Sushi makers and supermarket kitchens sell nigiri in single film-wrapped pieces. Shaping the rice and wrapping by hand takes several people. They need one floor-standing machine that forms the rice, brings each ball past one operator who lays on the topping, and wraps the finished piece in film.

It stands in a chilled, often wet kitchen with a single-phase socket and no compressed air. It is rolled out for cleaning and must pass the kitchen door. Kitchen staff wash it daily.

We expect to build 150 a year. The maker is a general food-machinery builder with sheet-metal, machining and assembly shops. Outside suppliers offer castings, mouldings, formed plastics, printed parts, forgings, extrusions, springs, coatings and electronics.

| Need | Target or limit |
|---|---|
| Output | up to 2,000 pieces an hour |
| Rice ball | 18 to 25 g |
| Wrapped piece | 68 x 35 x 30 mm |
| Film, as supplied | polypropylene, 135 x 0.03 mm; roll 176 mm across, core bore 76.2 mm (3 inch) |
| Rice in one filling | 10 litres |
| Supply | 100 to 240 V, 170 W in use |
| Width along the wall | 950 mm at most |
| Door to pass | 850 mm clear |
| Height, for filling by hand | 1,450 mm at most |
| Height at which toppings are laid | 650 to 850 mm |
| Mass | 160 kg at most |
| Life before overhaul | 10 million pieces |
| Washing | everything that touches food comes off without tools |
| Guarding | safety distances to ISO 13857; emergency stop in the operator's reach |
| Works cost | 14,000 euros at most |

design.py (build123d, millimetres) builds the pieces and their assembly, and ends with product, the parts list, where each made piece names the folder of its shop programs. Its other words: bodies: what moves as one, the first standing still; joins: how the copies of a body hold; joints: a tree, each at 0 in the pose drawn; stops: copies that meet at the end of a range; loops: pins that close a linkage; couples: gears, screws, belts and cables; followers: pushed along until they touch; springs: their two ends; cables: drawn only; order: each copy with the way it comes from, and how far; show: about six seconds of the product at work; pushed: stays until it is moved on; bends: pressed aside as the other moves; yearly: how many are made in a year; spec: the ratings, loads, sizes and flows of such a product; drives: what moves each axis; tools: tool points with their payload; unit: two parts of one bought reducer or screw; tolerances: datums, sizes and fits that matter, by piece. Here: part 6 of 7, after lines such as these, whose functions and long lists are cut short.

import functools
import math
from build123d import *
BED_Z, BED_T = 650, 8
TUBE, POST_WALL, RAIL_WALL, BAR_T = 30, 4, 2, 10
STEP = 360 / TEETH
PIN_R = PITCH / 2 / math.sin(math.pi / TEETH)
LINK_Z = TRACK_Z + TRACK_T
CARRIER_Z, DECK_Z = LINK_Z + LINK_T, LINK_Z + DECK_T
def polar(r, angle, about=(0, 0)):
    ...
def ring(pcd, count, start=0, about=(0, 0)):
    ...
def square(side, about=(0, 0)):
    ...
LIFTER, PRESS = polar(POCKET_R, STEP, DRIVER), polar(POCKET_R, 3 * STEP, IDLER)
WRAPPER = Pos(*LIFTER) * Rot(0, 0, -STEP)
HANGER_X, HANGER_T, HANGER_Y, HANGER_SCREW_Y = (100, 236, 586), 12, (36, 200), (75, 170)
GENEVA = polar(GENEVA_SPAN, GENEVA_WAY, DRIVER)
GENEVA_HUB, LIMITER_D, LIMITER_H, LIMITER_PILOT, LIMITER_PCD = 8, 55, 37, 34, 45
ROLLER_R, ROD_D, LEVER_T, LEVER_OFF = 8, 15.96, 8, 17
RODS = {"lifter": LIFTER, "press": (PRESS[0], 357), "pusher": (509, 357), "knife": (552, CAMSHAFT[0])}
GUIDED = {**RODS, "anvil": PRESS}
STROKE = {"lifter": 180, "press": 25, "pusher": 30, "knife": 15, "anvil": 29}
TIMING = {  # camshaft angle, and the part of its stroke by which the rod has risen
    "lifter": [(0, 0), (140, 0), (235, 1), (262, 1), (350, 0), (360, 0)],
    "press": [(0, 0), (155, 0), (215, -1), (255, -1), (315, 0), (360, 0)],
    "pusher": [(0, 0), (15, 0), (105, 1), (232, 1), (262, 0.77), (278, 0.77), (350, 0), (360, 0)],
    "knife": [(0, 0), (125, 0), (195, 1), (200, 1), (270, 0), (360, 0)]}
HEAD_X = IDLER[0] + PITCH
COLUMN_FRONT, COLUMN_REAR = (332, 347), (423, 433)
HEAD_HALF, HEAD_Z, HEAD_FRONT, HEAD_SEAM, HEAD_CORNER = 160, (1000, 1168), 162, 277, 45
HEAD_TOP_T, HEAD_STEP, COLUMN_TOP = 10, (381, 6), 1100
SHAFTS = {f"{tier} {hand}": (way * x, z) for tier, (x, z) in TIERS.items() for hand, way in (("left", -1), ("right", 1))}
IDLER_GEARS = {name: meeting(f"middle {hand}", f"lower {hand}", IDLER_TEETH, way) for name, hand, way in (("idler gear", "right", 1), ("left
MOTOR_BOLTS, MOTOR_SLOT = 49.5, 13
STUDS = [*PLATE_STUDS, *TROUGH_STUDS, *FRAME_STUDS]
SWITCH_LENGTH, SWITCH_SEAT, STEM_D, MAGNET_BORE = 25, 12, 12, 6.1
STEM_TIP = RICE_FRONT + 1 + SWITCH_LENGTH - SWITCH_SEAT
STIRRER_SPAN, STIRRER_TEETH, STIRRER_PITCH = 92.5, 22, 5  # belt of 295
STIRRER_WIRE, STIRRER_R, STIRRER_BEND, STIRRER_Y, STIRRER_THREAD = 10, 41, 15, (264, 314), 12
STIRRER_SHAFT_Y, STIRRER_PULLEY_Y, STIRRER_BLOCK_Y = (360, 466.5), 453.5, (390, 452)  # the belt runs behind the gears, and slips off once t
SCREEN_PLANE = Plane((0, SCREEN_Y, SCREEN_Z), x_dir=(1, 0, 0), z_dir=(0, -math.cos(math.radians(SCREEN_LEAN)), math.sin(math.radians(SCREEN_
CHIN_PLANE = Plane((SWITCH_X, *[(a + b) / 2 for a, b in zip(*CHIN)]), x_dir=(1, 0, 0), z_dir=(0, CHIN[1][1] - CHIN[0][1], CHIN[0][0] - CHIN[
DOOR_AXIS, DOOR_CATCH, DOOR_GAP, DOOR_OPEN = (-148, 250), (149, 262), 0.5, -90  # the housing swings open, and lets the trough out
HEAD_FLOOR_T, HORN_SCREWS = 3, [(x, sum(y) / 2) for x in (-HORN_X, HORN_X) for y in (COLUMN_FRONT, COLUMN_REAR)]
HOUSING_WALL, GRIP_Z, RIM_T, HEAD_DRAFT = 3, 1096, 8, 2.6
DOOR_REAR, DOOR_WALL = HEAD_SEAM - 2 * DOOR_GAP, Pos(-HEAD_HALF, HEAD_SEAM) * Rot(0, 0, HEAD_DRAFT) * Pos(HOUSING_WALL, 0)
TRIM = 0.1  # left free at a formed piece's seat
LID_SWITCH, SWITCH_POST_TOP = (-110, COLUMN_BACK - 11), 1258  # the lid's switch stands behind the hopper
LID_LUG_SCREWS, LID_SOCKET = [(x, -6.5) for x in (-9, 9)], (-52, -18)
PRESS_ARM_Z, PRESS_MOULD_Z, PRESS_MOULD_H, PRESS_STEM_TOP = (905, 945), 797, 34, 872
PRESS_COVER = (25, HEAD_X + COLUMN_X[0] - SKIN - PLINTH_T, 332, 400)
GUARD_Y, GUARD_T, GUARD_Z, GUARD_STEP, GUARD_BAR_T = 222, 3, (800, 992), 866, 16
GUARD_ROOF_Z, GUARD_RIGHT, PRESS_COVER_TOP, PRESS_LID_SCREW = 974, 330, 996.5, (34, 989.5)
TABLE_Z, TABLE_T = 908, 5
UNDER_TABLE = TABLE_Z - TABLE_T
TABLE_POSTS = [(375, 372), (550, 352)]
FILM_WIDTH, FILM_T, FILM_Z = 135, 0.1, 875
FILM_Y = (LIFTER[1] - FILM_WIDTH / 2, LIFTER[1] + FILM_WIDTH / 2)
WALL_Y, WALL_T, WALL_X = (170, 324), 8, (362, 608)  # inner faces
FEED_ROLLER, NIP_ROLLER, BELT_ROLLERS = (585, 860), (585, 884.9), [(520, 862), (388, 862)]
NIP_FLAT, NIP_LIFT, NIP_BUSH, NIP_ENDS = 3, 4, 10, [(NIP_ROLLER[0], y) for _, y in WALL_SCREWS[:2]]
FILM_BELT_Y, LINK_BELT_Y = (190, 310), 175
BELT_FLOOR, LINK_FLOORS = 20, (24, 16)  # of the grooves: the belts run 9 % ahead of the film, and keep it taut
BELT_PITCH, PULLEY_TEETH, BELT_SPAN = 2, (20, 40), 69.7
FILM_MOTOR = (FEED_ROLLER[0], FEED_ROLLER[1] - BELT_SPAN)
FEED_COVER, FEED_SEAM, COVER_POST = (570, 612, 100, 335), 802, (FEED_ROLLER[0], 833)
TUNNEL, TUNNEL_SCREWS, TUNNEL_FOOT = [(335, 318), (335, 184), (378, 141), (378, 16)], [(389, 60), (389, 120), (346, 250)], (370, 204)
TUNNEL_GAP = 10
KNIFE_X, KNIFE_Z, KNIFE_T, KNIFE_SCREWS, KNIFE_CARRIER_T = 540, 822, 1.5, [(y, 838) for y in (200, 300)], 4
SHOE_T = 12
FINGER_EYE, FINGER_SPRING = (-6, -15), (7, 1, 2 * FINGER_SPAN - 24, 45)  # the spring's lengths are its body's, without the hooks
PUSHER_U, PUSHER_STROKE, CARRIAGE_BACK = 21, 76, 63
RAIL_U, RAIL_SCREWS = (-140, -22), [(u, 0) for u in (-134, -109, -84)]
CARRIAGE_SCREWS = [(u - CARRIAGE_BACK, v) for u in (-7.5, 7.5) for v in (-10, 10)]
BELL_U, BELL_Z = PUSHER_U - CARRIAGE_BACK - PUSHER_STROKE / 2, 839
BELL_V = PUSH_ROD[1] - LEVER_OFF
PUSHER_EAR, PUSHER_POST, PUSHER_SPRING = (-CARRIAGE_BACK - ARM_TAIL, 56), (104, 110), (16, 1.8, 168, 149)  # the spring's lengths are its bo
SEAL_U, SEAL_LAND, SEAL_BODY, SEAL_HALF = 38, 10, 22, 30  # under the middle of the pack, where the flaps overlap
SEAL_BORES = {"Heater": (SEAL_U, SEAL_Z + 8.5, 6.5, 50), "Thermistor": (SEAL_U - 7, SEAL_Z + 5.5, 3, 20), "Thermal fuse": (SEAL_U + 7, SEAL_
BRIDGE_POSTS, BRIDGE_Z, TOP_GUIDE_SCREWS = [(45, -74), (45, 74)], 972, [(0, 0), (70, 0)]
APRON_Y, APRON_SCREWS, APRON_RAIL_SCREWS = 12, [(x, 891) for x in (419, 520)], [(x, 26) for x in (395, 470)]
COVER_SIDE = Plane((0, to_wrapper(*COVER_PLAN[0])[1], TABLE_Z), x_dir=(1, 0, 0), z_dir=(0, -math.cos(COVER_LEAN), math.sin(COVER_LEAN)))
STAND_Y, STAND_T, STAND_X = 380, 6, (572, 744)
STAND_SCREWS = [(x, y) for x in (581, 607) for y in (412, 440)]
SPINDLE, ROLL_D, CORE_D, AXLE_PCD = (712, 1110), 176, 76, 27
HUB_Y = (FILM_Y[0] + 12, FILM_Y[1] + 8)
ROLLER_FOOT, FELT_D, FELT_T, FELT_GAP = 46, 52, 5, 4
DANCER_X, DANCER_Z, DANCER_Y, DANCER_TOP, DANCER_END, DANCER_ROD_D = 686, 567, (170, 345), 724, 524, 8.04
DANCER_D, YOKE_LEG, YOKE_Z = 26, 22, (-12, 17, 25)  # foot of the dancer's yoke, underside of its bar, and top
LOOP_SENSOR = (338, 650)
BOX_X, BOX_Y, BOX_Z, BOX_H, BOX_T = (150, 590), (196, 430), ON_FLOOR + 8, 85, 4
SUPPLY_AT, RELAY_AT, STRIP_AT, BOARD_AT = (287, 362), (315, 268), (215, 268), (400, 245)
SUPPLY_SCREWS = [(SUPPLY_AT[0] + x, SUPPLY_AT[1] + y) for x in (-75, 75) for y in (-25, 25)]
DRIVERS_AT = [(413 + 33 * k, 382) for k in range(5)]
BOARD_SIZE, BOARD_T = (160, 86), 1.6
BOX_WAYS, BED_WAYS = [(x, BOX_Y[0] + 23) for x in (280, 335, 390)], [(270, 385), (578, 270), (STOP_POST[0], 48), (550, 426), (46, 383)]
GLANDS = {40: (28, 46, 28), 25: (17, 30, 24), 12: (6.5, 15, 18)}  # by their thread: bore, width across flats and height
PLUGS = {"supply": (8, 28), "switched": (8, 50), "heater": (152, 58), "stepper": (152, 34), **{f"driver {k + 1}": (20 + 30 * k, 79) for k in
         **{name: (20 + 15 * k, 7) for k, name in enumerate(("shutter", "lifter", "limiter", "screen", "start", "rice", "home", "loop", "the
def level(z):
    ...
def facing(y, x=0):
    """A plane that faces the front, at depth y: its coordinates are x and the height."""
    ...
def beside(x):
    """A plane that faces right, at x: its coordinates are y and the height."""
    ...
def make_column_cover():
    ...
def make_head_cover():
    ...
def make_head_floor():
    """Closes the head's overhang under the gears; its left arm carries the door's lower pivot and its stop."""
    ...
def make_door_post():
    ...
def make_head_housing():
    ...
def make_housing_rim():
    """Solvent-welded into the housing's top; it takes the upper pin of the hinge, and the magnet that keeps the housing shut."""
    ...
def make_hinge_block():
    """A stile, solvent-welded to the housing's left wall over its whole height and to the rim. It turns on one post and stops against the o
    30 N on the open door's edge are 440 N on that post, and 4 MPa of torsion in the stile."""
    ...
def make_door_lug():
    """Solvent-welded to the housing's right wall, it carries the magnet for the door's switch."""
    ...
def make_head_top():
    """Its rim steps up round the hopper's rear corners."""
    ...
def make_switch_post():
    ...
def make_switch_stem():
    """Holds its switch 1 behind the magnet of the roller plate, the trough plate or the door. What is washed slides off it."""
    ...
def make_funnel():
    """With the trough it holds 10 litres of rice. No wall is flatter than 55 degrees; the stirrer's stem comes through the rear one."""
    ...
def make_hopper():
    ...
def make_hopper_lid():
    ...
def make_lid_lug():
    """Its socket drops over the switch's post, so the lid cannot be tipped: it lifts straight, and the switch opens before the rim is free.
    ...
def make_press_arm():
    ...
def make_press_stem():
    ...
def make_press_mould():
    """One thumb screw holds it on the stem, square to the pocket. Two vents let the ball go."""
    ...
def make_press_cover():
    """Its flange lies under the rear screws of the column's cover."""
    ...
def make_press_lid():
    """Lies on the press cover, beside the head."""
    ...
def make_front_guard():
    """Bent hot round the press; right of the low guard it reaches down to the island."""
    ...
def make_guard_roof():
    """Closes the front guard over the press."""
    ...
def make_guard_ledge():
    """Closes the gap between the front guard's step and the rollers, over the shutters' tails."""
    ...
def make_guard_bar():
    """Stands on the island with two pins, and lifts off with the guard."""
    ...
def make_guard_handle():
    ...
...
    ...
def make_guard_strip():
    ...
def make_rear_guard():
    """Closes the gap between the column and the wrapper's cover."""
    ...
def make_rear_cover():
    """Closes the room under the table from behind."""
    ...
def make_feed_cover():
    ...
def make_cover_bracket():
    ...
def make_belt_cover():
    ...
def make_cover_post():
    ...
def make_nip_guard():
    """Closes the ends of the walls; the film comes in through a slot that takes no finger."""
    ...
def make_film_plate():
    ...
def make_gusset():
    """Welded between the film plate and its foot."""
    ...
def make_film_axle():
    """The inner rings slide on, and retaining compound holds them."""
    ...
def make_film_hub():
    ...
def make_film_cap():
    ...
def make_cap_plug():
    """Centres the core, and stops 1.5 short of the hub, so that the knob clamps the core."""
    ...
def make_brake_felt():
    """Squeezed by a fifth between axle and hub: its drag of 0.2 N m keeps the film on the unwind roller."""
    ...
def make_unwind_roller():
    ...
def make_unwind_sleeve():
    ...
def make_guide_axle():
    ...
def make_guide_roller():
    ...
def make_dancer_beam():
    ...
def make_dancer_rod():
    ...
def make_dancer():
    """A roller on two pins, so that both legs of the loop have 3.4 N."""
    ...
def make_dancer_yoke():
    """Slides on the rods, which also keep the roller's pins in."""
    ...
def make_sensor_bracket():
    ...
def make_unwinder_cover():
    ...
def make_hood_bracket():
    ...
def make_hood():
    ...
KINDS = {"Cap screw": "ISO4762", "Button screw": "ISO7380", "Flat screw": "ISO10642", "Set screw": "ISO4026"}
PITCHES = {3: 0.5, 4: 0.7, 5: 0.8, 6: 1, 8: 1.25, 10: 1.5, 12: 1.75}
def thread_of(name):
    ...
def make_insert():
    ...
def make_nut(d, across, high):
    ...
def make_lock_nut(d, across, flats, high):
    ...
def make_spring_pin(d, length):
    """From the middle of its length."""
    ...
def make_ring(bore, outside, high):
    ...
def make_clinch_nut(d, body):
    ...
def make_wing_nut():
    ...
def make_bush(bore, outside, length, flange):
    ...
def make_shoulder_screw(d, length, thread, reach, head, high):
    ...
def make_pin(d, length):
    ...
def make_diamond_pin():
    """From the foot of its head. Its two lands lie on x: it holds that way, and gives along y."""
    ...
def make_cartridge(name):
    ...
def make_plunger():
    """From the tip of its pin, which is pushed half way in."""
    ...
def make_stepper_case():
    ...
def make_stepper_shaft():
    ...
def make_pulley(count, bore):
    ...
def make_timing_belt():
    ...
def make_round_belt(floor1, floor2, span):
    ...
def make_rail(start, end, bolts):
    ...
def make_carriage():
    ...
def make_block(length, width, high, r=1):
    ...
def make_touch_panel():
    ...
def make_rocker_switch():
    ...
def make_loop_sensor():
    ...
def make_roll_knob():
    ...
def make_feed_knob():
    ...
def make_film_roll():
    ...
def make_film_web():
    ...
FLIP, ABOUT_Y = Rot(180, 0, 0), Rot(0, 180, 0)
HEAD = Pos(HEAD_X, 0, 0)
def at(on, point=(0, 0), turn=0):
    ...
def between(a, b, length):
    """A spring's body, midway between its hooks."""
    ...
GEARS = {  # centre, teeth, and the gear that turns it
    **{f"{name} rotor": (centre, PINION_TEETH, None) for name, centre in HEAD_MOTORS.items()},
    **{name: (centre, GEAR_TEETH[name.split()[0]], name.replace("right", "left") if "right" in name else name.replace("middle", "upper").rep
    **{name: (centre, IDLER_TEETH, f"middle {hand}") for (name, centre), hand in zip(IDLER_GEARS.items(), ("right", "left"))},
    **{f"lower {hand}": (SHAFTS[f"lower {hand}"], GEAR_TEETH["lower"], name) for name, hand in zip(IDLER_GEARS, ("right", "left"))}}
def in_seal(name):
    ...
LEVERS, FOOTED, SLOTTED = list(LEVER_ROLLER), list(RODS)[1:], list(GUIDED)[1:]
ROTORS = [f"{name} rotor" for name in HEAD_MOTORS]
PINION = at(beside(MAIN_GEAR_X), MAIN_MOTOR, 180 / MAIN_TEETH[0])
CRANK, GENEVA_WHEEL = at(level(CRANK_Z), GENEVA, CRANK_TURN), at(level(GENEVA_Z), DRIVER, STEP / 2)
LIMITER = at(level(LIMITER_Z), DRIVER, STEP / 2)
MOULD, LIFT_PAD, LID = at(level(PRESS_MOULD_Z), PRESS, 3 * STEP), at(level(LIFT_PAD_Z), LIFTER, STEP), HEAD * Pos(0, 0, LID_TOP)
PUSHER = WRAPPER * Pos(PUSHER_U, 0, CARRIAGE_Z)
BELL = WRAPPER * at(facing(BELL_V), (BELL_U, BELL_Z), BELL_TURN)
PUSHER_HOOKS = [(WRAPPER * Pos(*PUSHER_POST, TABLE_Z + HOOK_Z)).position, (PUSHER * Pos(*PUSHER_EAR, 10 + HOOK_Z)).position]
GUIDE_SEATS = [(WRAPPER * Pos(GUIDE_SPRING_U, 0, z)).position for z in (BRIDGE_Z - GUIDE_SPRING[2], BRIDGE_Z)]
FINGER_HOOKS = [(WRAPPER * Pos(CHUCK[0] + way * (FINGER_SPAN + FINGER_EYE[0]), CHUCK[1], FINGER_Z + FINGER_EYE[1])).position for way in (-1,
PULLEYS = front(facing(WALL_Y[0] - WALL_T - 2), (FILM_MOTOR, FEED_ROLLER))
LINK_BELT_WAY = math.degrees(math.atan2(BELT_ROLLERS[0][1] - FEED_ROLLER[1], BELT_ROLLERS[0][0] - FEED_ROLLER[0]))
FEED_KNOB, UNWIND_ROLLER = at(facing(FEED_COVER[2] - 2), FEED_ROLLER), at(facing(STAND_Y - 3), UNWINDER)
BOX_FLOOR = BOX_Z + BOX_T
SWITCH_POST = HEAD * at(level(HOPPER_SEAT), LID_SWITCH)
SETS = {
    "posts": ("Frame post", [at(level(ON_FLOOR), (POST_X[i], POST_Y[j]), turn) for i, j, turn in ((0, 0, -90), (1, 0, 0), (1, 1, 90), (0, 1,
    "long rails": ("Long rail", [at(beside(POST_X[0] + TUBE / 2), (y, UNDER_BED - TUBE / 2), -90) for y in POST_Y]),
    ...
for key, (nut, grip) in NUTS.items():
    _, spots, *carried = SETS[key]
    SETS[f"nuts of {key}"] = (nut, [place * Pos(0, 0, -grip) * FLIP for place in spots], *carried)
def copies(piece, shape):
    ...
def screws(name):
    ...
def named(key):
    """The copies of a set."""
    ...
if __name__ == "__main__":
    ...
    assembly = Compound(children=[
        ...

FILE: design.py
        *copies("Roller bush", make_bush(8, 10, NIP_BUSH, 15)),  # Roller bush
        *copies("Wing nut", make_wing_nut()),  # Wing nut
        Location() * make_column_cover(),  # Column cover-1
        HEAD * make_head_cover(),  # Head cover-1
        HEAD * make_head_housing(),  # Head housing-1
        HEAD * Pos(0, 0, HEAD_Z[1] - DOOR_GAP - RIM_T) * make_housing_rim(),  # Housing rim-1
        HEAD * Pos(0, 0, HEAD_Z[0]) * DOOR_WALL * make_hinge_block(),  # Hinge block-1
        HEAD * make_door_lug(),  # Door lug-1
        *copies("Door post", make_door_post()),  # Door post
        HEAD * Pos(0, 0, HEAD_Z[0] - HEAD_FLOOR_T) * make_head_floor(),  # Head floor-1
        HEAD * SCREEN_PLANE.location * make_touch_panel(),  # Touch panel-1
        HEAD * SCREEN_PLANE.location * Pos(0, 0, 3) * make_block(90, 42, 0.8, 0),  # Touch glass-1
        HEAD * CHIN_PLANE.location * make_rocker_switch(),  # Start switch-1
        HEAD * Pos(0, 0, HEAD_Z[1]) * make_head_top(),  # Head top-1
        HEAD * make_hopper(),  # Hopper-1
        HEAD * make_funnel(),  # Funnel-1
        LID * make_hopper_lid(),  # Hopper lid-1
        LID * make_lid_lug(),  # Lid lug-1
        *copies("Insert", make_insert()),  # Insert
        LID * Pos(*LID_SWITCH, LID_SOCKET[1]) * make_pin(6.08, 4),  # Lid magnet-1
        SWITCH_POST * make_switch_post(),  # Switch post-1
        *copies("Switch stem", make_switch_stem()),  # Switch stem
        *copies("Post nut", make_nut(12, 18, 6)),  # Post nut
        *copies("Plate magnet", make_pin(6.08, 4)),  # Plate magnet
        Pos(*PRESS, PRESS_ARM_Z[0]) * make_press_arm(),  # Press arm-1
        Pos(*PRESS, PRESS_MOULD_Z + PRESS_MOULD_H) * make_press_stem(),  # Press stem-1
        MOULD * make_press_mould(),  # Press mould-1
        Location() * make_press_cover(),  # Press cover-1
        Location() * make_press_lid(),  # Press lid-1
        *copies("Guard switch", make_pin(8, SWITCH_LENGTH)),  # Guard switch
        *copies("Switch nut", make_nut(8, 13, 4)),  # Switch nut
        *copies("Guard magnet", make_pin(6, 3)),  # Guard magnet
        Location() * make_front_guard(),  # Front guard-1
        Pos(0, 0, DECK_Z) * make_guard_bar(),  # Guard bar-1
        at(beside(PRESS_COVER[0] - 2 * GUARD_T)) * make_guard_handle(),  # Guard handle-1
        Pos(0, 0, GUARD_ROOF_Z) * make_guard_roof(),  # Guard roof-1
        HEAD * Pos(0, 0, GUARD_STEP - GUARD_T) * make_guard_ledge(),  # Guard ledge-1
        Location() * make_low_guard(),  # Low guard-1
        Location() * make_ball_tunnel(),  # Ball tunnel-1

        *copies("Table post", make_table_post()),  # Table post
        Pos(0, 0, UNDER_TABLE) * make_wrapper_table(),  # Wrapper table-1
        at(facing(WALL_Y[0])) * make_front_wall(),  # Front wall-1
        at(facing(WALL_Y[1])) * make_rear_wall(),  # Rear wall-1
        *copies("Wall bush", make_bush(8, 10, 7.5, 15)),  # Wall bush
        *copies("Outer ring 608", make_ring(12.5, 22, 7)),  # Outer ring 608
        *copies("Inner ring 608", make_ring(8, 12.5, 7)),  # Inner ring 608

        at(facing(WALL_Y[1]), FEED_ROLLER) * make_feed_roller(),  # Feed roller-1
        at(facing(FILM_Y[1] + 2), FEED_ROLLER) * make_feed_sleeve(),  # Feed sleeve-1
        at(facing(WALL_Y[1]), NIP_ROLLER) * make_nip_roller(),  # Nip roller-1
        at(facing(WALL_Y[1]), NIP_ROLLER, 90) * make_nip_axle(),  # Nip axle-1
        *copies("Nip spring", make_nip_spring()),  # Nip spring
        *copies("Belt roller", make_belt_roller()),  # Belt roller
        *copies("Film belt", make_round_belt(BELT_FLOOR, BELT_FLOOR, math.dist(*BELT_ROLLERS))),  # Film belt
        at(facing(LINK_BELT_Y), FEED_ROLLER, LINK_BELT_WAY) * make_round_belt(*LINK_FLOORS, math.dist(FEED_ROLLER, BELT_ROLLERS[0])),  # Link belt-1
        at(facing(WALL_Y[0]), FILM_MOTOR) * make_stepper_case(),  # Stepper case-1
        at(facing(WALL_Y[0]), FILM_MOTOR) * make_stepper_shaft(),  # Stepper shaft-1
        PULLEYS[0] * make_pulley(PULLEY_TEETH[0], 5),  # Small pulley-1
        PULLEYS[1] * make_pulley(PULLEY_TEETH[1], 8),  # Large pulley-1
        PULLEYS[0] * at(level(4.5), turn=90) * make_timing_belt(),  # Timing belt-1
        FEED_KNOB * make_feed_knob(),  # Feed knob-1
        *copies("Film strip", make_film_strip()),  # Film strip
        Location() * make_film_bed(),  # Film bed-1
        Location() * make_film_guide(),  # Film guide-1
        Pos(0, 0, FILM_Z) * make_counter_knife(),  # Counter knife-1
        Pos(0, 0, KNIFE_Z - SHOE_T) * make_knife_shoe(),  # Knife shoe-1
        at(beside(TABLE_POSTS[1][0] + 10), (TABLE_POSTS[1][1], KNIFE_Z - SHOE_T / 2)) * make_plunger(),  # Knife plunger-1
        Pos(0, 0, KNIFE_Z) * make_knife_carrier(),  # Knife carrier-1
        at(beside(KNIFE_X - KNIFE_T), (LIFTER[1], KNIFE_Z + 8)) * make_knife(),  # Knife-1
        WRAPPER * make_chuck_bracket(),  # Chuck bracket-1
        *copies("Chuck finger", make_chuck_finger()),  # Chuck finger
        *copies("Pivot screw", make_shoulder_screw(8, 4, 6, 9, 13, 5.5)),  # Pivot screw
        WRAPPER * Pos(0, 0, TABLE_Z) * make_rail(*RAIL_U, RAIL_SCREWS),  # Rail-1
        WRAPPER * Pos(PUSHER_U, 0, TABLE_Z) * make_carriage(),  # Carriage-1
        PUSHER * make_pusher(),  # Pusher-1
        WRAPPER * Pos(PUSHER_U, 0) * make_tucker(),  # Tucker-1
        PUSHER * Pos(0, 0, 7) * make_pusher_arm(),  # Pusher arm-1
        SETS["arm roller"][1][0] * Pos(0, 0, -9) * make_ring(6.3, 12, 6),  # Roller spacer-1
        BELL * Pos(0, 0, -LEVER_T) * make_bell_crank(),  # Bell crank-1
        WRAPPER * at(facing(BELL_V - 8.5), (BELL_U, BELL_Z)) * make_bell_block(),  # Bell block-1
        BELL * Pos(0, 0, 8.5) * FLIP * make_shoulder_screw(16, 25, 12, 18, 24, 11),  # Bell screw-1
        *copies("End folder", make_end_folder()),  # End folder
        *copies("Grooved pin", make_grooved_pin()),  # Grooved pin
        *copies("Spring post", make_spring_post()),  # Spring post
        *copies("Folder spring", make_folder_spring()),  # Folder spring
        between(*PUSHER_HOOKS, PUSHER_SPRING[2]) * make_pusher_spring(),  # Pusher spring-1
        between(*FINGER_HOOKS, FINGER_SPRING[2]) * make_finger_spring(),  # Finger spring-1
        WRAPPER * make_seal_plate(),  # Seal plate-1
        WRAPPER * make_heater_cradle(),  # Heater cradle-1
        in_seal("Heater") * make_cartridge("Heater"),  # Heater-1
        in_seal("Thermistor") * make_cartridge("Thermistor"),  # Thermistor-1
        in_seal("Thermal fuse") * make_cartridge("Thermal fuse"),  # Thermal fuse-1
        *copies("Guide block", make_guide_block()),  # Guide block
        *copies("Bridge post", make_bridge_post()),  # Bridge post
        WRAPPER * Pos(0, 0, BRIDGE_Z) * make_bridge(),  # Bridge-1
        WRAPPER * at(facing(20)) * make_top_guide(),  # Top guide-1
        *copies("Guide sleeve", make_guide_sleeve()),  # Guide sleeve
        *copies("Guide screw", make_shoulder_screw(8, 30, 6, 9.5, 13, 5.5)),  # Guide screw
        Pos(GUIDE_SEATS[0]) * make_guide_spring(),  # Guide spring-1
        WRAPPER * Pos(0, 0, UNDER_TABLE - BAR_T) * make_chute_bar(),  # Chute bar-1
        WRAPPER * Pos(0, 0, UNDER_TABLE) * make_chute_tray(),  # Chute tray-1
        WRAPPER * Pos(0, 0, TABLE_Z - 3) * make_chute(),  # Chute-1
        *copies("Chute rib", make_chute_rib()),  # Chute rib
        Location() * make_apron_rail(),  # Apron rail-1
        at(facing(APRON_Y)) * make_apron(),  # Apron-1
        Location() * make_tunnel_guard(),  # Tunnel guard-1
        Pos(*TUNNEL_FOOT, DECK_Z) * make_ring(4.3, 12, TUNNEL_GAP),  # Foot spacer-1
        Location() * make_wrapper_cover(),  # Wrapper cover-1
        Location() * make_side_guard(),  # Side guard-1
        WRAPPER * make_guard_angle(),  # Guard angle-1
        WRAPPER * COVER_SIDE.offset(TRIM).location * make_guard_strip(),  # Guard strip-1
        WRAPPER * make_rear_guard(),  # Rear guard-1
        Location() * make_feed_cover(),  # Feed cover-1
        *copies("Cover bracket", make_cover_bracket()),  # Cover bracket
        Location() * make_belt_cover(),  # Belt cover-1
        at(facing(WALL_Y[0] - WALL_T), COVER_POST) * make_cover_post(),  # Cover post-1
        Location() * make_nip_guard(),  # Nip guard-1
        Location() * make_rear_cover(),  # Rear cover-1

        Location() * make_film_plate(),  # Film plate-1
        at(beside((STAND_SCREWS[0][0] + STAND_SCREWS[-1][0] - STAND_T) / 2)) * make_gusset(),  # Gusset-1
        at(facing(STAND_Y), SPINDLE) * make_film_axle(),  # Film axle-1
        at(facing(HUB_Y[1]), SPINDLE) * make_film_hub(),  # Film hub-1
        at(facing(FILM_Y[1]), SPINDLE) * make_ring(CORE_D + 0.2, CORE_D + 14, FILM_WIDTH),  # Film core-1
        at(facing(FILM_Y[1]), SPINDLE) * make_film_roll(),  # Film roll-1
        at(facing(FILM_Y[1])) * make_film_web(),  # Film web-1
        at(facing(FILM_Y[0]), SPINDLE) * make_film_cap(),  # Film cap-1
        at(facing(FILM_Y[0]), SPINDLE) * make_cap_plug(),  # Cap plug-1
        at(facing(HUB_Y[1] + (FELT_GAP + FELT_T) / 2), SPINDLE) * make_brake_felt(),  # Brake felt-1
        at(facing(FILM_Y[0] - 10), SPINDLE) * make_roll_knob(),  # Roll knob-1
        UNWIND_ROLLER * make_unwind_roller(),  # Unwind roller-1
        UNWIND_ROLLER * Pos(0, 0, ROLLER_FOOT) * make_unwind_sleeve(),  # Unwind sleeve-1
        Location() * make_unwinder_cover(),  # Unwinder cover-1
        *copies("Guide axle", make_guide_axle()),  # Guide axle
        *copies("Guide roller", make_guide_roller()),  # Guide roller
        Pos(DANCER_X, 0, DANCER_TOP) * make_dancer_beam(),  # Dancer beam-1
        *copies("Dancer rod", make_dancer_rod()),  # Dancer rod
        at(facing(DANCER_Y[1] - YOKE_LEG / 2 - 0.3), (DANCER_X, DANCER_Z)) * make_dancer(),  # Dancer-1
        at(beside(DANCER_X - 10), (0, DANCER_Z)) * make_dancer_yoke(),  # Dancer yoke-1
        *copies("Dancer washer", make_ring(4.3, 12, 1)),  # Dancer washer
        Location() * make_sensor_bracket(),  # Sensor bracket-1
        at(beside(STAND_X[1]), LOOP_SENSOR) * FLIP * make_loop_sensor(),  # Loop sensor-1
        Location() * make_hood_bracket(),  # Hood bracket-1
        Location() * make_hood(),  # Hood-1

        *copies("Washer M3", make_ring(3.2, 7, 0.5)),  # Washer M3
        *copies("Washer M4", make_ring(4.3, 9, 0.8)),  # Washer M4
        *copies("Washer M6", make_ring(6.4, 12, 1.6)),  # Washer M6
        *copies("Washer M10", make_ring(10.5, 20, 2)),  # Washer M10
        *copies("Nut M6", make_nut(6, 10, 5.2)),  # Nut M6
        *copies("Thin nut M6", make_nut(6, 10, 3)),  # Thin nut M6
        *copies("Lock nut M3", make_lock_nut(3, 5.5, 2.4, 4)),  # Lock nut M3
        *copies("Lock nut M4", make_lock_nut(4, 7, 3.2, 5)),  # Lock nut M4
        *copies("Clinch nut M4", make_clinch_nut(4, 7.9)),  # Clinch nut M4
        *copies("Clinch nut M5", make_clinch_nut(5, 8.7)),  # Clinch nut M5
        *copies("Dowel pin", make_pin(5, 14)),  # Dowel pin
        *copies("Diamond pin", make_diamond_pin()),  # Diamond pin
        *copies("Strip pin", make_spring_pin(3, 16)),  # Strip pin
        *copies("Cross pin", make_spring_pin(4, 24)),  # Cross pin
        *copies("Arm pin", make_spring_pin(5, 40)),  # Arm pin
        *screws("Button screw M3x10"),  # Button screw M3x10
        *screws("Button screw M4x6"),  # Button screw M4x6
        *screws("Button screw M4x8"),  # Button screw M4x8
        *screws("Button screw M4x10"),  # Button screw M4x10
        *screws("Button screw M4x12"),  # Button screw M4x12
        *screws("Button screw M4x16"),  # Button screw M4x16
        *screws("Button screw M4x25"),  # Button screw M4x25
        *screws("Button screw M5x8"),  # Button screw M5x8
        *screws("Button screw M5x10"),  # Button screw M5x10
        *screws("Button screw M8x16"),  # Button screw M8x16
        *screws("Cap screw M3x6"),  # Cap screw M3x6
        *screws("Cap screw M3x8"),  # Cap screw M3x8
        *screws("Cap screw M3x10"),  # Cap screw M3x10
        *screws("Cap screw M3x12"),  # Cap screw M3x12
        *screws("Cap screw M3x14"),  # Cap screw M3x14
        *screws("Cap screw M5x10"),  # Cap screw M5x10
        *screws("Cap screw M5x14"),  # Cap screw M5x14
        *screws("Cap screw M5x16"),  # Cap screw M5x16
        *screws("Cap screw M5x45"),  # Cap screw M5x45
        *screws("Cap screw M6x12"),  # Cap screw M6x12
        *screws("Cap screw M6x16"),  # Cap screw M6x16
        *screws("Cap screw M6x20"),  # Cap screw M6x20
        *screws("Cap screw M6x25"),  # Cap screw M6x25
        *screws("Cap screw M10x25"),  # Cap screw M10x25
        *screws("Flat screw M3x14"),  # Flat screw M3x14
        *screws("Flat screw M4x12"),  # Flat screw M4x12
        *screws("Flat screw M4x20"),  # Flat screw M4x20
        *screws("Flat screw M4x25"),  # Flat screw M4x25
        *screws("Flat screw M5x10"),  # Flat screw M5x10
        *screws("Flat screw M5x16"),  # Flat screw M5x16
        *screws("Flat screw M6x16"),  # Flat screw M6x16
        *screws("Flat screw M6x20"),  # Flat screw M6x20
        *screws("Flat screw M6x25"),  # Flat screw M6x25
        *screws("Knob screw M5x12"),  # Knob screw M5x12
        *screws("Set screw M3x5"),  # Set screw M3x5
        *screws("Set screw M4x6"),  # Set screw M4x6
        *screws("Set screw M4x12"),  # Set screw M4x12
        *screws("Set screw M5x10"),  # Set screw M5x10
        *screws("Set screw M5x16"),  # Set screw M5x16
        *screws("Set screw M6x6"),  # Set screw M6x6
        *screws("Set screw M6x8"),  # Set screw M6x8
        *screws("Thumb screw M4x8"),  # Thumb screw M4x8
        *screws("Thumb screw M4x12"),  # Thumb screw M4x12
        *screws("Thumb screw M4x25"),  # Thumb screw M4x25
        *screws("Thumb screw M4x30"),  # Thumb screw M4x30
        *screws("Thumb screw M5x12"),  # Thumb screw M5x12
        *screws("Thumb screw M6x20"),  # Thumb screw M6x20
    ])


# The product

MADE = {
    ("stainless steel 304", "stainless steel"): [
        "Floor plate", "Frame post", "Long rail", "Short rail", "Leg pad", "Front panel", "Side panel", "Panel rib", "Vent hood", "Rear panel", "Plinth side", "Left tray bracket", "Right tray bracket",
        "Stop foot", "Stop post", "Stop cap", "Shutter yoke", "Column cover", "Head cover", "Press cover", "Press lid", "Wrapper table", "Film strip", "Knife carrier",
        "Chuck bracket", "Chuck finger", "Tucker", "Pusher arm", "Bell crank", "End folder", "Bridge", "Chute bar", "Chute tray", "Apron rail", "Guard angle", "Rear guard", "Feed cover",
        "Guard strip", "Cover bracket", "Belt cover", "Nip guard", "Rear cover", "Crumb pan", "Rear pan", "Head floor", "Stirrer", "Film plate", "Gusset", "Unwinder cover", "Sensor bracket", "Hood bracket"],
    ("stainless steel 304", "chrome"): ["Tray", "Plinth front"],
    ("stainless spring steel 301", "stainless steel"): ["Rod spring", "Lifter spring", "Folder spring", "Pusher spring", "Finger spring", "Guide spring", "Nip spring"],
    ("stainless steel 303", "stainless steel"): [
        "Leg", "Lifter rod", "Anvil rod", "Yoke post", "Press rod", "Pusher rod", "Knife rod", "Drive shaft", "Idler shaft", "Chain pin", "Roller shaft", "Shutter shaft", "Shutter crank", "Plate stud",
        "Stirrer shaft", "Switch stem", "Door post", "Press stem", "Guard bar", "Grooved pin", "Spring post", "Bridge post", "Cover post", "Film axle", "Guide axle", "Dancer", "Nip roller", "Nip axle"],
    ("stainless steel 420", "stainless steel"): ["Knife", "Counter knife", "Dancer rod"],
    ("steel C45", "blackened steel"): ["Main pinion", "Main wheel", "Camshaft", "Crank shaft", "Lever shaft", "Lifter lever", "Long lever", "Rocker", "Head pinion"],
    ("alloy steel 42CrMo4", "blackened steel"): ["Lifter cam", "Press cam", "Pusher cam", "Knife cam", "Geneva crank", "Geneva wheel"],  # cut from quenched and tempered stock
    ("phosphor bronze", "bronze"): ["Lever hub"],
    ("aluminium 5052-H32", "aluminium"): ["Box tray", "Gland plate", "Box lid"],
    ("aluminium 6061-T6", "aluminium"): [
        "Bed plate", "Tray block", "Motor hanger", "Gearbox hanger", "End hanger", "Lifter hanger", "Rocker hanger", "Crosshead", "Track post", "Geneva shelf", "Rod guide", "Bearing housing", "Bearing spacer", "Deck post", "Island post", "Column front",
        "Column rear", "Stirrer block", "Tie post", "Switch post", "Table post", "Front wall", "Rear wall", "Feed roller", "Belt roller", "Film guide", "Bell block", "Film hub", "Dancer beam"],
    ("aluminium 6061-T6", "dark grey PTFE"): ["Seal plate"],
    ("acetal (POM)", "white plastic"): [
        "Star wheel", "Chain link", "Keeper", "Lift pad", "Anvil", "Press yoke", "Large gear", "Middle gear", "Small gear", "Idler gear", "Shutter", "Slide block", "Shutter frame", "Feed paddle", "Upper roller",
        "Middle roller", "Lower roller", "Press arm", "Film bed", "Knife shoe", "Pusher", "Guide block", "Top guide", "Guide sleeve", "Film cap", "Cap plug", "Unwind roller", "Guide roller", "Dancer yoke"],
    ("acetal (POM)", "#a3c6e6 plastic"): ["Carrier", "Front roller plate", "Rear roller plate", "Roller cheek"],
    ("PTFE", "white plastic"): ["Press mould"],
    ("PEEK", "brown plastic"): ["Heater cradle"],  # the glass-filled grade, good for 250 C
    ("HDPE", "white plastic"): ["Track plate", "Deck", "Island", "Trough half", "Trough plate"],
    ("ABS", "#dedbc4 plastic"): ["Head housing", "Housing rim", "Hinge block", "Door lug", "Head top"],
    ("PA12", "white plastic"): ["Lid lug"],
    ("PP", "#dedbc4 plastic"): ["Hopper", "Funnel", "Hopper lid"],
    ("PC", "clear"): ["Front guard", "Guard handle", "Guard roof", "Guard ledge", "Low guard", "Ball tunnel", "Tunnel guard", "Chute", "Chute rib", "Apron", "Hood"],
    ("PETG", "clear"): ["Wrapper cover", "Side guard"],
    ("felt", "grey felt"): ["Brake felt"],
    ("FR4", "green plastic"): ["Controller board"]}


def thread(male, d, start, end, pitch=None):
    return {"male": male, "d": d, "pitch": pitch or PITCHES[d], "from": list(start), "to": list(end)}


def shank(d, start, end, pitch=None):
    return thread(True, d, (0, 0, start), (0, 0, end), pitch)


def tapped(d, points, start, end):
    return [thread(False, d, (*p, start), (*p, end)) for p in points]


PLANNED = {  # where two made pieces screw together
    "Plate stud": [shank(6, -2, -11)], "Column front": tapped(6, STUDS, 15, 0),
    "Stirrer": [thread(True, STIRRER_WIRE, (0, STIRRER_SHAFT_Y[0], 0), (0, STIRRER_SHAFT_Y[0] + STIRRER_THREAD, 0))],
    "Stirrer shaft": [thread(False, STIRRER_WIRE, (0, 0, z), (0, 0, z - STIRRER_THREAD - 1)) for z in [STIRRER_SHAFT_Y[1] - STIRRER_SHAFT_Y[0]]]}


def bought(name, material, finish, grams=None, *threads, **more):
    return {"bought": name, "material": material, "finish": finish, **({"grams": grams} if grams else {}), **({"threads": list(threads)} if threads else {}), **more}


STEEL, INOX = ("steel", "steel"), ("stainless steel", "stainless steel")


def screw(name):
    kind, _, size = name.rpartition(" ")
    d, length = thread_of(name)
    if kind in KINDS:
        return {"bought": f"{KINDS[kind]} {size}", "finish": "stainless steel"}
    if kind == "Knob screw":
        return bought(f"knurled knob {4 * d} with stud M{d} x {length}", "bakelite", "black plastic", 6, shank(d, 0, -length))
    return bought(f"knurled thumb screw M{d} x {length}, with collar", *INOX, None, shank(d, 0, -length))


CASTOR = "stem castor 100 x 32, nylon wheel, stem M12 x 25, 100 kg, the front pair with brake"
MAIN_MOTOR_NAME, GEARMOTOR = "brushless gear motor 90 mm, 24 V 60 W, 50:1, 8.6 N m, 50 rpm, Hall sensors, spring-applied holding brake 0.2 N m, 24 V 5 W", "brushless gear motor 60 mm, 24 V 30 W, 15:1, 1.6 N m, 167 rpm, Hall sensors"
GEARBOX, UNIT = "bevel gearbox 1:1, hollow shafts 20 and 14, 25 N m", "two-bolt flange bearing for a shaft of 20, bolts M10 90 apart, with seats for two dowels"
STEPPER, RAIL = "NEMA stepper motor 17, 42 x 48, D shaft 5, 0.55 N m, 1.5 A", "profile rail and carriage miniature 12, {} long, stainless"
STOP, PANEL = "emergency stop button 16 mm, 2 NC, 24 V 3 A", "touch panel 4.3 inch, 24 V 3 W, serial, snap-in"
BOUGHT = {
    "Leg nut": {"bought": "ISO4035 M20"}, "Wing nut": {"bought": "DIN315 M6"},
    "Clinch nut M4": {"bought": "CLINCH M4"}, "Clinch nut M5": {"bought": "CLINCH M5"}, "Washer M3": {"bought": "ISO7089 M3"}, "Washer M4": {"bought": "ISO7089 M4"}, "Washer M6": {"bought": "ISO7089 M6"}, "Washer M10": {"bought": "ISO7089 M10"}, "Washer M16": {"bought": "ISO7089 M16"},
    "Nut M6": {"bought": "ISO4032 M6"}, "Thin nut M6": {"bought": "ISO4035 M6"}, "Lock nut M3": {"bought": "ISO10511 M3"}, "Lock nut M4": {"bought": "ISO10511 M4"},
    "Switch nut": {"bought": "ISO4035 M8x1"}, "Post nut": {"bought": "ISO4035 M12"}, "Dowel pin": {"bought": "ISO2338 5x14"}, "Guard magnet": {"bought": "MAGNET 6x3"},
    "Insert": {"bought": "INSERT M3x6"}, "Lid magnet": bought("press-in magnet 6 x 4 in a ribbed case, for reed switches", "nylon", "white plastic", 0.5),
    "Diamond pin": bought("diamond locating pin, head 4.9 g6 x 8, press-fit shank 5 r6 x 7, hardened stainless", *INOX, 2),
    "Plate magnet": bought("press-in magnet 6 x 4, sealed in a ribbed food-grade case", "nylon", "white plastic", 0.5),
    **{name: bought(f"slotted spring pin ISO 8752 {size}, stainless", *INOX) for name, size in (("Strip pin", "3 x 16"), ("Cross pin", "4 x 24"), ("Arm pin", "5 x 40"))},
    **{f"{side} ring {size}": {"bought": f"BEARING {size}"} for side in ("Inner", "Outer") for size in (608, 6001, 6003)},
    "Castor head": bought(CASTOR, *INOX, 70, shank(12, 25, 0)), "Brake fork": bought(CASTOR, *INOX, 390), "Castor fork": bought(CASTOR, *INOX, 320),
    "Castor wheel": bought(CASTOR, "nylon", "white plastic", 190),
    "Mains inlet": bought("IEC C14 inlet with two-pole switch and fuse T6.3 A, 250 V", "nylon", "black plastic", 35),
    "Stop button body": bought(STOP, "nylon", "black plastic", 14, shank(16, 0, -10, 1)), "Stop button head": bought(STOP, "nylon", "#c0281e plastic", 5),
    "Power supply": bought("enclosed power supply with fan, 100-240 V to 24 V 450 W, 18.8 A, 218 x 105 x 41", "aluminium", "aluminium", 1190, *tapped(4, [(x - SUPPLY_AT[0], y - SUPPLY_AT[1]) for x, y in SUPPLY_SCREWS], 0, 5)),
    "Motor driver": bought("brushless motor driver 24 V 5 A, with settable current limit, enable and direction inputs, short-circuit brake and an output for a holding brake", "aluminium", "black paint", 130),
    "Safety relay": bought("safety relay 24 V, two channels, monitored manual reset, three contacts 10 A", "nylon", "yellow plastic", 120),
    "Terminal strip": bought("terminal strip 6 ways, 20 A", "nylon", "black plastic", 30), "Earth tag": bought("ring terminal M4, 1.5 mm2", "copper", "tin"),
    **{name: bought(f"round spacer {size}", *kind) for name, size, kind in (
        ("Stop spacer", "M5 x 6, bore 5.3, outside 10", INOX), ("Box spacer", "M4 x 8, bore 4.3, outside 10", INOX), ("Foot spacer", "M4 x 10, bore 4.3, outside 12", INOX),
        ("Board spacer", "M3 x 6, bore 3.2, outside 6, nylon", ("nylon", "white plastic")), ("Roller spacer", "M6 x 6, bore 6.3, outside 12", INOX))},
    **{name: bought(f"rubber grommet for a {hole} mm hole, {wall} mm panel", "rubber", "black rubber", 4) for name, hole, wall in (("Mains grommet", 20, BOX_T), ("Bed grommet", 20, BED_T))},
    **{f"Gland M{d}": bought(f"cable gland M{d} x 1.5 with a seal for several cables, long thread, IP68", "nylon", "dark grey plastic", None, shank(d, 0, -15, 1.5)) for d in GLANDS},
    **{f"Gland nut M{d}": bought(f"lock nut M{d} x 1.5 for a cable gland", "nylon", "dark grey plastic", None, thread(False, d, (0, 0, 0), (0, 0, 6), 1.5)) for d in GLANDS},
    "Main motor case": bought(MAIN_MOTOR_NAME, "aluminium", "black paint", 2900, *tapped(6, square(73.5), 0, -14)), "Main motor shaft": bought(MAIN_MOTOR_NAME, *STEEL, 80),
    "Gearmotor case": bought(GEARMOTOR, "aluminium", "black paint", 620, *tapped(4, square(MOTOR_BOLTS), 0, -14)), "Gearmotor shaft": bought(GEARMOTOR, *STEEL, 33),
    "Stepper case": bought(STEPPER, "steel", "black paint", 350, *tapped(3, square(31), 0, -4.5)), "Stepper shaft": bought(STEPPER, *STEEL, 5),
    "Gearbox case": bought(GEARBOX, "aluminium", "aluminium", 1100, *[thread(False, 6, (x, *p), (x + 14, *p)) for x in [HANGER_X[1] + HANGER_T - GENEVA[0]] for p in square(60)]),
    "Gearbox input": bought(GEARBOX, *STEEL, 320), "Gearbox output": bought(GEARBOX, *STEEL, 65),
    "Flange unit housing": bought(UNIT, "cast iron", "green paint", 300), "Flange unit insert": bought(UNIT, *STEEL, 75, thread(False, 6, (14.1, 0, 29.5), (10, 0, 29.5))),
    **{name: bought(f"round-ended shaft key {size}, DIN 6885 A", *STEEL) for name, size in (("Motor key", "5 x 5 x 20"), ("Camshaft key", "6 x 6 x 22"), ("Upright key", "5 x 5 x 14"))},
    "End washer": bought("large washer M5, 20 x 2", *INOX, 5), "Dancer washer": bought("large washer ISO7093 M4, 12 x 1", *INOX, 1),
    "Clamp collar": bought("slit clamp collar 16 x 34 x 11, with its screw", "steel", "blackened steel", 60),
    "Cam follower": bought("needle cam follower KR16, hardened, stud M6", *STEEL, 19, shank(6, -8, -16)),
    "Dog screw": bought("set screw with dog point ISO4028 M6 x 10, self-locking with a nylon patch", *INOX, 1.6, shank(6, 0, -7)),
    "Torque limiter": bought("ball-detent torque limiter 3 N m, backlash-free, engages at one angle only, with switching ring, bore 14", *STEEL, 480, *tapped(4, ring(LIMITER_PCD, 4), LIMITER_H, LIMITER_H - 9)),
    "Rod wiper": bought("rod wiper 16 x 24 x 4, NBR, food grade", "rubber NBR", "black rubber", 1),
    "Shoulder screw": bought("shoulder screw 8 x 10, M6, ISO 7379", *INOX, 11, shank(6, 0, -9.5)),
    "Guide screw": bought("shoulder screw 8 x 30, M6, ISO 7379", *INOX, 19, shank(6, 0, -9.5)),
    "Knife plunger": bought("spring plunger M6 x 15, acetal pin, stroke 2, 7 to 14 N, self-locking", *INOX, 2, shank(6, 16, 1)),
    "Limiter sensor": bought("inductive proximity switch M8, 70 long, 24 V, NPN, flush, range 1.5 mm", *INOX, 18, shank(8, 0, 70, 1)),
    **{name: bought(f"flanged plain bush {size}, plastic", "acetal", "dark grey plastic", 1) for name, size in (
        ("Rod bush", "16 x 18 x 17, flange 24"), ("Roller bush", "8 x 10 x 10, flange 15, ribbed outside"), ("Wall bush", "8 x 10 x 7.5, flange 15"))},
    "Shaft seal": bought("lip seal 12 x 22 x 7, NBR, food grade", "rubber NBR", "black rubber", 4),
    "Idler screw": bought("shoulder screw 8 x 20, M6, ISO 7379", *INOX, 15, shank(6, 0, -9.5)), "Pivot screw": bought("shoulder screw 8 x 4, M6", *INOX, 9, shank(6, 0, -9)),
    "Bell screw": bought("shoulder screw 16 x 25, M12, ISO 7379", *INOX, 90, shank(12, 0, -18)),
    "Home sensor": bought("inductive proximity switch M8, 24 V, NPN, flush, range 2 mm", *INOX, 12, shank(8, 0, 40, 1)), "Rice sensor": bought("capacitive proximity switch M8, 24 V, NPN", *INOX, 14, shank(8, 0, 50, 1)),
    "Guard switch": bought("magnetic safety switch M8, 24 V", *INOX, 9, shank(8, 0, 25, 1)),
    "Loop sensor": bought("diffuse light sensor 24 V, NPN", "nylon", "black plastic", 15, *tapped(3, [(0, -15), (0, 15)], 0, 8)),
    "Touch panel": bought(PANEL, "ABS", "black plastic", 170), "Touch glass": bought(PANEL, "glass", "#7c8288 plastic", 10),
    "Start switch": bought("momentary rocker switch 21 x 15, two poles, snap-in, 24 V 3 A", "nylon", "white plastic", 4),
    "Feed sleeve": bought("silicone tube 24 x 30, 139 long", "silicone", "#f2f1ec plastic", 40), "Unwind sleeve": bought("silicone tube 42 x 48, 158 long", "silicone", "#f2f1ec plastic", 77),

    "Film belt": bought("round drive belt 3 mm, endless, 315 long", "rubber", "green rubber", 3, flexible=True),
    "Link belt": bought("round drive belt 3 mm, endless, 190 long", "rubber", "green rubber", 2, flexible=True),
    "Timing belt": bought("timing belt round-tooth 2 mm, 6 wide, endless, 200 long, 100 teeth", "rubber", "black rubber", 2, flexible=True),
    "Stirrer belt": bought("timing belt round-tooth 5 mm, 9 wide, endless, 295 long, 59 teeth", "rubber", "black rubber", 10, flexible=True),
    **{name: bought(f"timing pulley round-tooth 5 mm, {STIRRER_TEETH} teeth, {flanges} flanges, bore 12, cross-drilled 4", "aluminium", "aluminium", 27) for name, flanges in (("Stirrer pulley", "two"), ("Feed pulley", "no"))},
    **{name: bought(f"timing pulley round-tooth 2 mm, {count} teeth, bore {bore}", "aluminium", "aluminium", count // 3, thread(False, 3, (8, 0, 12.5), (bore / 2, 0, 12.5)))
       for name, count, bore in zip(("Small pulley", "Large pulley"), PULLEY_TEETH, (5, 8))},
    "Feed knob": bought("fluted knob 34, bore 8, with a brass bush tapped M3", "bakelite", "black plastic", 16, thread(False, 3, (10, 0, 3), (4, 0, 3))), "Roll knob": bought("fluted knob 34 with stud M8 x 40", "bakelite", "black plastic", 36, shank(8, 0, -40)),
    **{name: unit for prefix, length, grams in (("", 118, 76), ("lift ", 235, 150)) for name, unit in (
        (f"{prefix}rail".capitalize(), bought(RAIL.format(length), *INOX, grams)), (f"{prefix}carriage".capitalize(), bought(RAIL.format(length), *INOX, 35, *tapped(3, CARRIAGE_SCREWS, 13, 8.5))))},
    "Heater": bought("cartridge heater 6.5 x 50, 24 V 60 W, silicone leads", *INOX, 8), "Thermistor": bought("NTC thermistor 100 k in a sleeve 3 x 20", *INOX, 1),
    "Thermal fuse": bought("thermal fuse 192 C, holding temperature 165 C, 10 A, in an insulating sleeve 4 x 20", *INOX, 1),
    "Film roll": bought("roll of wrapping film 135 x 0.03", "PP", "#d8c894 plastic", 2200, prop=True), "Film core": bought("roll of wrapping film 135 x 0.03", "card", "#e9e6dc plastic", 170, prop=True),
    "Film web": bought("wrapping film 135 x 0.03", "PP", "clear", prop=True, flexible=True),
    **{piece: screw(piece) for piece, *_ in SETS.values() if " screw M" in piece}}

BODIES = {
    "frame": [], "stop head": ["Stop button head-1"], "main rotor": ["Main motor shaft-1", "Motor key-1", "Main pinion-1"],
    "camshaft": ["Camshaft-1", "Main wheel-1", "Gearbox input-1", *[f"{name.title()} cam-1" for name in RODS]],
    "geneva crank": ["Gearbox output-1", "Crank shaft-1", "Geneva crank-1"], "drive wheel": ["Drive shaft-1", "Geneva wheel-1", "Torque limiter-1"], "idler": ["Idler shaft-1"],
    "lifter lever": ["Lifter lever-1"], "lifter rod": ["Lifter rod-1", "Lift pad-1", "Crosshead-1", "Lift carriage-1"], "press rod": ["Press rod-1", "Press arm-1", "Press stem-1", "Press mould-1", "Press yoke-1"],
    "rocker": ["Rocker-1"], "anvil rod": ["Anvil rod-1", "Anvil-1"],
    "pusher rod": ["Pusher rod-1"], "knife rod": ["Knife rod-1", "Knife carrier-1", "Knife-1", "Knife shoe-1", "Knife plunger-1"], "top guide": ["Top guide-1"], "bell crank": ["Bell crank-1"], "pusher": ["Carriage-1", "Pusher-1", "Tucker-1", "Pusher arm-1", "Roller spacer-1"],
    "feed right": ["Feed pulley-1"], "stirrer": ["Stirrer shaft-1", "Stirrer-1", "Stirrer pulley-1"], "head door": ["Head housing-1", "Housing rim-1", "Hinge block-1", "Door lug-1", "Touch panel-1", "Touch glass-1", "Start switch-1"],
    "film rotor": ["Stepper shaft-1", "Small pulley-1"], "feed roller": ["Feed roller-1", "Feed sleeve-1", "Large pulley-1", "Feed knob-1"],
    "nip axle": ["Nip axle-1"], "nip roller": ["Nip roller-1"], "roll": ["Film hub-1", "Film core-1", "Film roll-1", "Film cap-1", "Cap plug-1", "Roll knob-1"], "unwinder": ["Unwind roller-1", "Unwind sleeve-1"],
    "dancer": ["Dancer yoke-1"], "dancer roller": ["Dancer-1"]}
for key, (_, spots, *carried) in SETS.items():
    for copy, body in zip(named(key), carried * len(spots) if carried and isinstance(carried[0], str) else carried[0] if carried else []):
        BODIES.setdefault(body, []).append(copy)


def joined(how, ones, others):
    """Each of ones with its mate among others, which are shared out evenly."""
    ones, others = [named(c) if isinstance(c, str) and c in SETS else [c] if isinstance(c, str) else c for c in (ones, others)]
    return [[one, others[k * len(others) // len(ones)], how] for k, one in enumerate(ones)]


def xyz(v):
    return [round(c, 4) for c in v]


def joint(name, kind, place, span=None, on="frame", **more):
    """A joint that moves the body of its name, about or along the z axis of place."""
    return {"name": name, "type": kind, "on": on, "moves": name, "at": xyz(place.position), "axis": xyz(Plane(place).z_dir), **({"range": [round(v, 2) for v in span]} if span else {}), **more}


def chain_pin(centre, angle):
    return at(level(LINK_Z), polar(PIN_R, angle, centre))


def gear_copy(name):
    return named("idler gears")[list(IDLER_GEARS).index(name)] if name in IDLER_GEARS else named("pinions")[ROTORS.index(name)] if name in ROTORS else named(f"{name.split()[0]} gears")["right" in name]


def mesh(follows, drive):
    return {"follows": follows, "drive": drive, "ratio": -GEARS[drive][1] / GEARS[follows][1], "between": [gear_copy(follows), gear_copy(drive)]}


def travel(name):
    return sorted((0, STROKE[name] * min(TIMING[name], key=lambda step: -abs(step[1]))[1]))


def cable(d, colour, *corners, on_door=0):
    """A cable along a line of corners, each rounded; its last straights may lie in the head's door."""
    corners = [Vector(*c) for c in corners]
    through = []
    for k, (a, b) in enumerate(zip(corners, corners[1:])):
        way, ease = (b - a).normalized(), min(4 * d, 0.48 * (b - a).length)
        body = "frame" if k < len(corners) - 1 - on_door else "head door"
        through += [[body, xyz(p), xyz(way)] for p in (a + way * ease * (k > 0), b - way * ease * (k < len(corners) - 2))]
    return {"d": d, "finish": "silicone" if colour == "white" else f"{colour} rubber", "through": through}


def pair(colour, *corners, **more):
    """Two cores side by side."""
    return [cable(1.5, colour, *[(x + off, y + off, z) for x, y, z in corners], **more) for off in (-1.1, 1.1)]


def lane(way, k, low, high, pcd=16):
    """Up through a cable way, in its middle or at one of six places round it."""
    return [(*(polar(pcd / 2, 60 * k, way) if k else way), z) for z in (low, high)]


def plug(name, z=BOX_FLOOR + 6 + BOARD_T):
    return BOARD_AT[0] + PLUGS[name][0], BOARD_AT[1] + PLUGS[name][1], z


def from_board(name, k, top):
    return [plug(name), plug(name, 250 + 3 * k), *lane(BOX_WAYS[2], k, 266, top)]


def from_driver(k, top):
    x, y = DRIVERS_AT[k]
    return [(x, y - 36, 256), (x, y - 58, 256), (RELAY_AT[0] + 65, RELAY_AT[1] - 20, 256), *lane(BOX_WAYS[1], k + 1, 256, top)]


def from_relay(k, top):
    return [(RELAY_AT[0] + 8 * k - 20, RELAY_AT[1] - 12, 250), *lane(BOX_WAYS[0], 3 + k, 250, top)]


def behind(way, z):
    """Where a cable passes behind the lifter and the rods."""
    return way[0], 400, z


def in_head(*points):
    return [(HEAD_X + x, y, z) for x, y, z in points]


def to_door(k):
    """Up the middle of the column, over its top, and down beside the door's hinge."""
    y, z = 392 + 6 * k, COLUMN_TOP + 8 + 5 * k
    return in_head((0, y, 780), (0, y, 985), (-28, y, 1015), (-28, y, z), (-116, y - 10, z), (-116, 234 - 4 * k, z), (-138, 234 - 4 * k, z), (-138, 234 - 4 * k, 1056))


def to_start(k):
    """To one of the start switch's two poles."""
    return [xyz((HEAD * CHIN_PLANE.location * Pos(10 * k - 15, 0, -deep)).position) for deep in (36, 14)]


def out_of(switch):
    """From a switch in the head, back through its stem."""
    x, z = switch
    return in_head((x, STEM_TIP + SWITCH_SEAT, z), (x, COLUMN_FRONT[1] + 24, z))


def to_seal(name, aside, lane):
    """In through the cradle's side, to one lead of a unit in the seal plate."""
    u, z, *_ = SEAL_BORES[name]
    return wrapped((SEAL_U + 35, SEAL_HALF + lane, z), (u + aside, SEAL_HALF + lane, z), (u + aside, SEAL_HALF, z))


def wrapped(*points):
    return [xyz((WRAPPER * Pos(*p)).position) for p in points]


UP, DOWN, LEFT, RIGHT, FORE, AFT = (0, 0, 1), (0, 0, -1), (-1, 0, 0), (1, 0, 0), (0, -1, 0), (0, 1, 0)
ALONG, ACROSS, BACK_ACROSS = [(*polar(1, a), 0) for a in (-STEP, STEP, STEP + 180)]


def put(what, way=None, far=None):
    """A step: copies, or a set; a set comes along its own z axis unless a way is given."""
    if isinstance(what, str) and what in SETS:
        way, what = way or Plane(SETS[what][1][0]).z_dir, named(what)
    what = [what] if isinstance(what, str) else what
    return {"put": what, "from": xyz(way), "travel": far or 60} if way else {"put": what}


def fit(*keys):
    return [put(key) for key in keys]


def bolted(key):
    return fit(key, f"nuts of {key}")


def each(key, far=60):
    """One step for each copy of a set, along its own z axis."""
    return [put(copy, Plane(place).z_dir, far) for copy, place in zip(named(key), SETS[key][1])]


def group(name, steps, way, far):
    return [{"group": name, "steps": steps}, put(f"@{name}", way, far)]


def bearings(kind, which, way, far=100):
    return put([named(f"{kind} {side} rings")[k] for k in which for side in ("outer", "inner")], way, far)


def upright(k, shaft, *more):
    """A housing, and its shaft with the bearings pressed on by their inner rings."""
    return [put(named("housings")[k], UP, 100), put(named("housing screws")[3 * k:3 * k + 3], UP), *group(shaft[:-2].lower(), [
        put(shaft), bearings("upright", [2 * k + 1], DOWN, 190), put(named("bearing spacers")[k], DOWN, 190), bearings("upright", [2 * k], DOWN, 190), *more], UP, 260)]


def keyed_cam(k, piece, way):
    return [put(named("camshaft keys")[k], AFT), put(piece, way, 220), put(named("cam set screws")[k], AFT)]


def pinned_gear(name):
    k = list(SHAFTS).index(name)
    return [put(gear_copy(name), AFT), each("gear pins", 28)[k]]


def hung_lever(k, lever, way, *more):
    collars = named("lever collars")[2 * k:2 * k + 2][::way[0]]
    return [put(collars[0], way, 220), *group(f"{LEVERS[k]} lever", [put(lever), put(named("lever hubs")[k], LEFT), put(named("lever rollers")[k], LEFT), put(named("nuts of lever rollers")[k], RIGHT), *more], way, 220), put(collars[1], way, 220)]


FRAME_ORDER = [
    put("Floor plate-1"), put("posts", UP), put("leg pads"), put("long rails", UP), put("short rails", UP),
    *[step for k in range(4) for step in group(f"leg {k + 1}", [
        put(f"Leg-{k + 1}"), put(f"Leg nut-{k + 1}", UP), put([f"Castor head-{k + 1}", [*named("brake forks"), *named("castor forks")][k], f"Castor wheel-{k + 1}"], DOWN)], DOWN, 60)],
    put("Earth tag-2", UP), *fit("frame earth screw", "upper leg nuts", "box spacers"),
    *group("control box", [
        put("Box tray-1"), put("Mains grommet-1", LEFT), put("Power supply-1", UP, 100), put("supply screws"), put("drivers", UP, 100), put(["Safety relay-1", "Terminal strip-1", "Earth tag-1"], UP, 100),
        *fit("module screws", "earth screw", "board spacers"), put("Controller board-1", UP, 100), put("board screws")], UP, 450),
    put("box screws"), *group("gland plate", [put("Gland plate-1"), *bolted("box glands")], UP, 450), put("gland plate screws")]
DRIVE_ORDER = [  # the gearbox finds its place on its two shafts before its screws go in
    put("Gearbox hanger-1"), *fit("hanger dowel", "hanger diamond"), put(["Gearbox case-1", "Gearbox input-1", "Gearbox output-1"], RIGHT),
    *group("shelf", [put("Geneva shelf-1"), put("Limiter sensor-1", UP, 100), put("Switch nut-7", UP, 100),
                     *upright(0, "Crank shaft-1", put("crank dowel"), put("Geneva crank-1", UP), put("flange screws"), *bolted("geneva roller")), put("Upright key-1", Plane(CRANK).x_dir)], UP, 260), *fit("shelf dowels", "shelf screws"),
    *group("camshaft", [put("Camshaft-1"), put(named("camshaft keys")[5], AFT)], RIGHT, 330), put("gearbox screws"), put("Lever shaft-1", RIGHT, 230),
    *keyed_cam(0, "Lifter cam-1", RIGHT), *hung_lever(0, "Lifter lever-1", RIGHT, put("ear screw")), *keyed_cam(2, "Pusher cam-1", RIGHT), *hung_lever(2, "Long lever-2", RIGHT), *keyed_cam(3, "Knife cam-1", RIGHT),
    *group("end hanger", [put("End hanger-1"), *fit("right unit dowel", "right unit diamond"), put(["Flange unit housing-2", "Flange unit insert-2"], LEFT), *fit("right unit washers", "right unit bolts")], RIGHT, 80),
    *group("motor hanger", [
        put("Motor hanger-1"), *fit("left unit dowel", "left unit diamond"), put(["Main motor case-1", "Main motor shaft-1"], RIGHT), put("main motor screws"), put(["Flange unit housing-1", "Flange unit insert-1"], RIGHT),
        *fit("left unit washers", "left unit bolts"), put("Home sensor-1", RIGHT), put("Switch nut-2", RIGHT), put("Motor key-1", Plane(PINION).x_dir), put("Main pinion-1", LEFT), put("pinion set screw")], LEFT, 200),
    *fit("unit set screws", "lever shaft screw"), *keyed_cam(4, "Main wheel-1", LEFT), *hung_lever(1, "Long lever-1", LEFT), *keyed_cam(1, "Press cam-1", LEFT)]
BED_ORDER = [
    put("Bed plate-1"), put("guides", DOWN, 100), *fit("guide screws", "upper rod bushes", "lower rod bushes", "wipers"), put("Bed grommet-1", UP),
    *bolted("column gland"), *bolted("bed glands"), *bolted("press gland"),
    put([f"{name.title()} rod-1" for name in GUIDED], UP, 520), put("dog screws", far=30), put("guide plug", far=30), put("rod springs", DOWN, 280), put("spring washers", DOWN, 200), *each("seat pin", 28),
    put("Press yoke-1", DOWN), *each("yoke pin"), put("Yoke post-1", DOWN, 180), put(named("rod collars")[1], DOWN),
    *group("rocker", [put("Rocker-1"), put("rocker bush"), put("Rocker hanger-1", RIGHT), put("rocker screw")], DOWN, 160), put("rocker hanger screws"), put(named("rod collars")[::2], DOWN), *bolted("rod rollers"),
    *group("lifter slide", [
        put("Lifter hanger-1"), *fit("lift stops", "lug screw"), put(["Lift rail-1", "Lift carriage-1"], LEFT), put("lift rail screws"),
        *group("crosshead", [put("Crosshead-1"), *bolted("lift roller")], LEFT, 60), put("crosshead screws")], DOWN, 60), *fit("lifter hanger screws", "tenon screw"),
    put("Tray block-1", UP), *fit("deck posts", "track posts", "island posts", "table posts", "post screws"),
    *upright(1, "Drive shaft-1"), *upright(2, "Idler shaft-1"), put("star dowels"), put("Upright key-2", Plane(LIMITER).x_dir),
    *group("geneva wheel", [put("Torque limiter-1"), put("Geneva wheel-1", UP), put("limiter screws")], DOWN, 80), *fit("geneva washer", "geneva screw"),
    *group("main drive", DRIVE_ORDER, DOWN, 300), put("hanger screws"), *bolted("return roller"), put("Home sensor-3", RIGHT), put("Switch nut-6", RIGHT),
    {"put": ["Lifter spring-1"], "path": [[25, 0, 0], [0, -260, 0]]}]
LOOP_ORDER = [
    put(["Lift pad-1", "Anvil-1"], UP), put("pad screws"), put("Crumb pan-1", UP, 200),
    *[{"put": [pan], "path": [[0, 0, 21], [way * 60, 0, 0], [0, 0, 200]]} for pan, way in zip(named("rear pans"), (1, -1))], put("Track plate-1", UP, 200), put("star wheels"),
    *group("chain", [put("Chain link-1"), *[put(link, UP) for link in named("links")[:1:-1]], put("Chain link-2", ALONG), put("pins", DOWN), put("pin screws")], UP, 200),
    put("Island-1", UP), put("Deck-1", UP, 200), put("carriers", UP), *fit("keepers", "inner keeper screw", "outer keeper screw")]
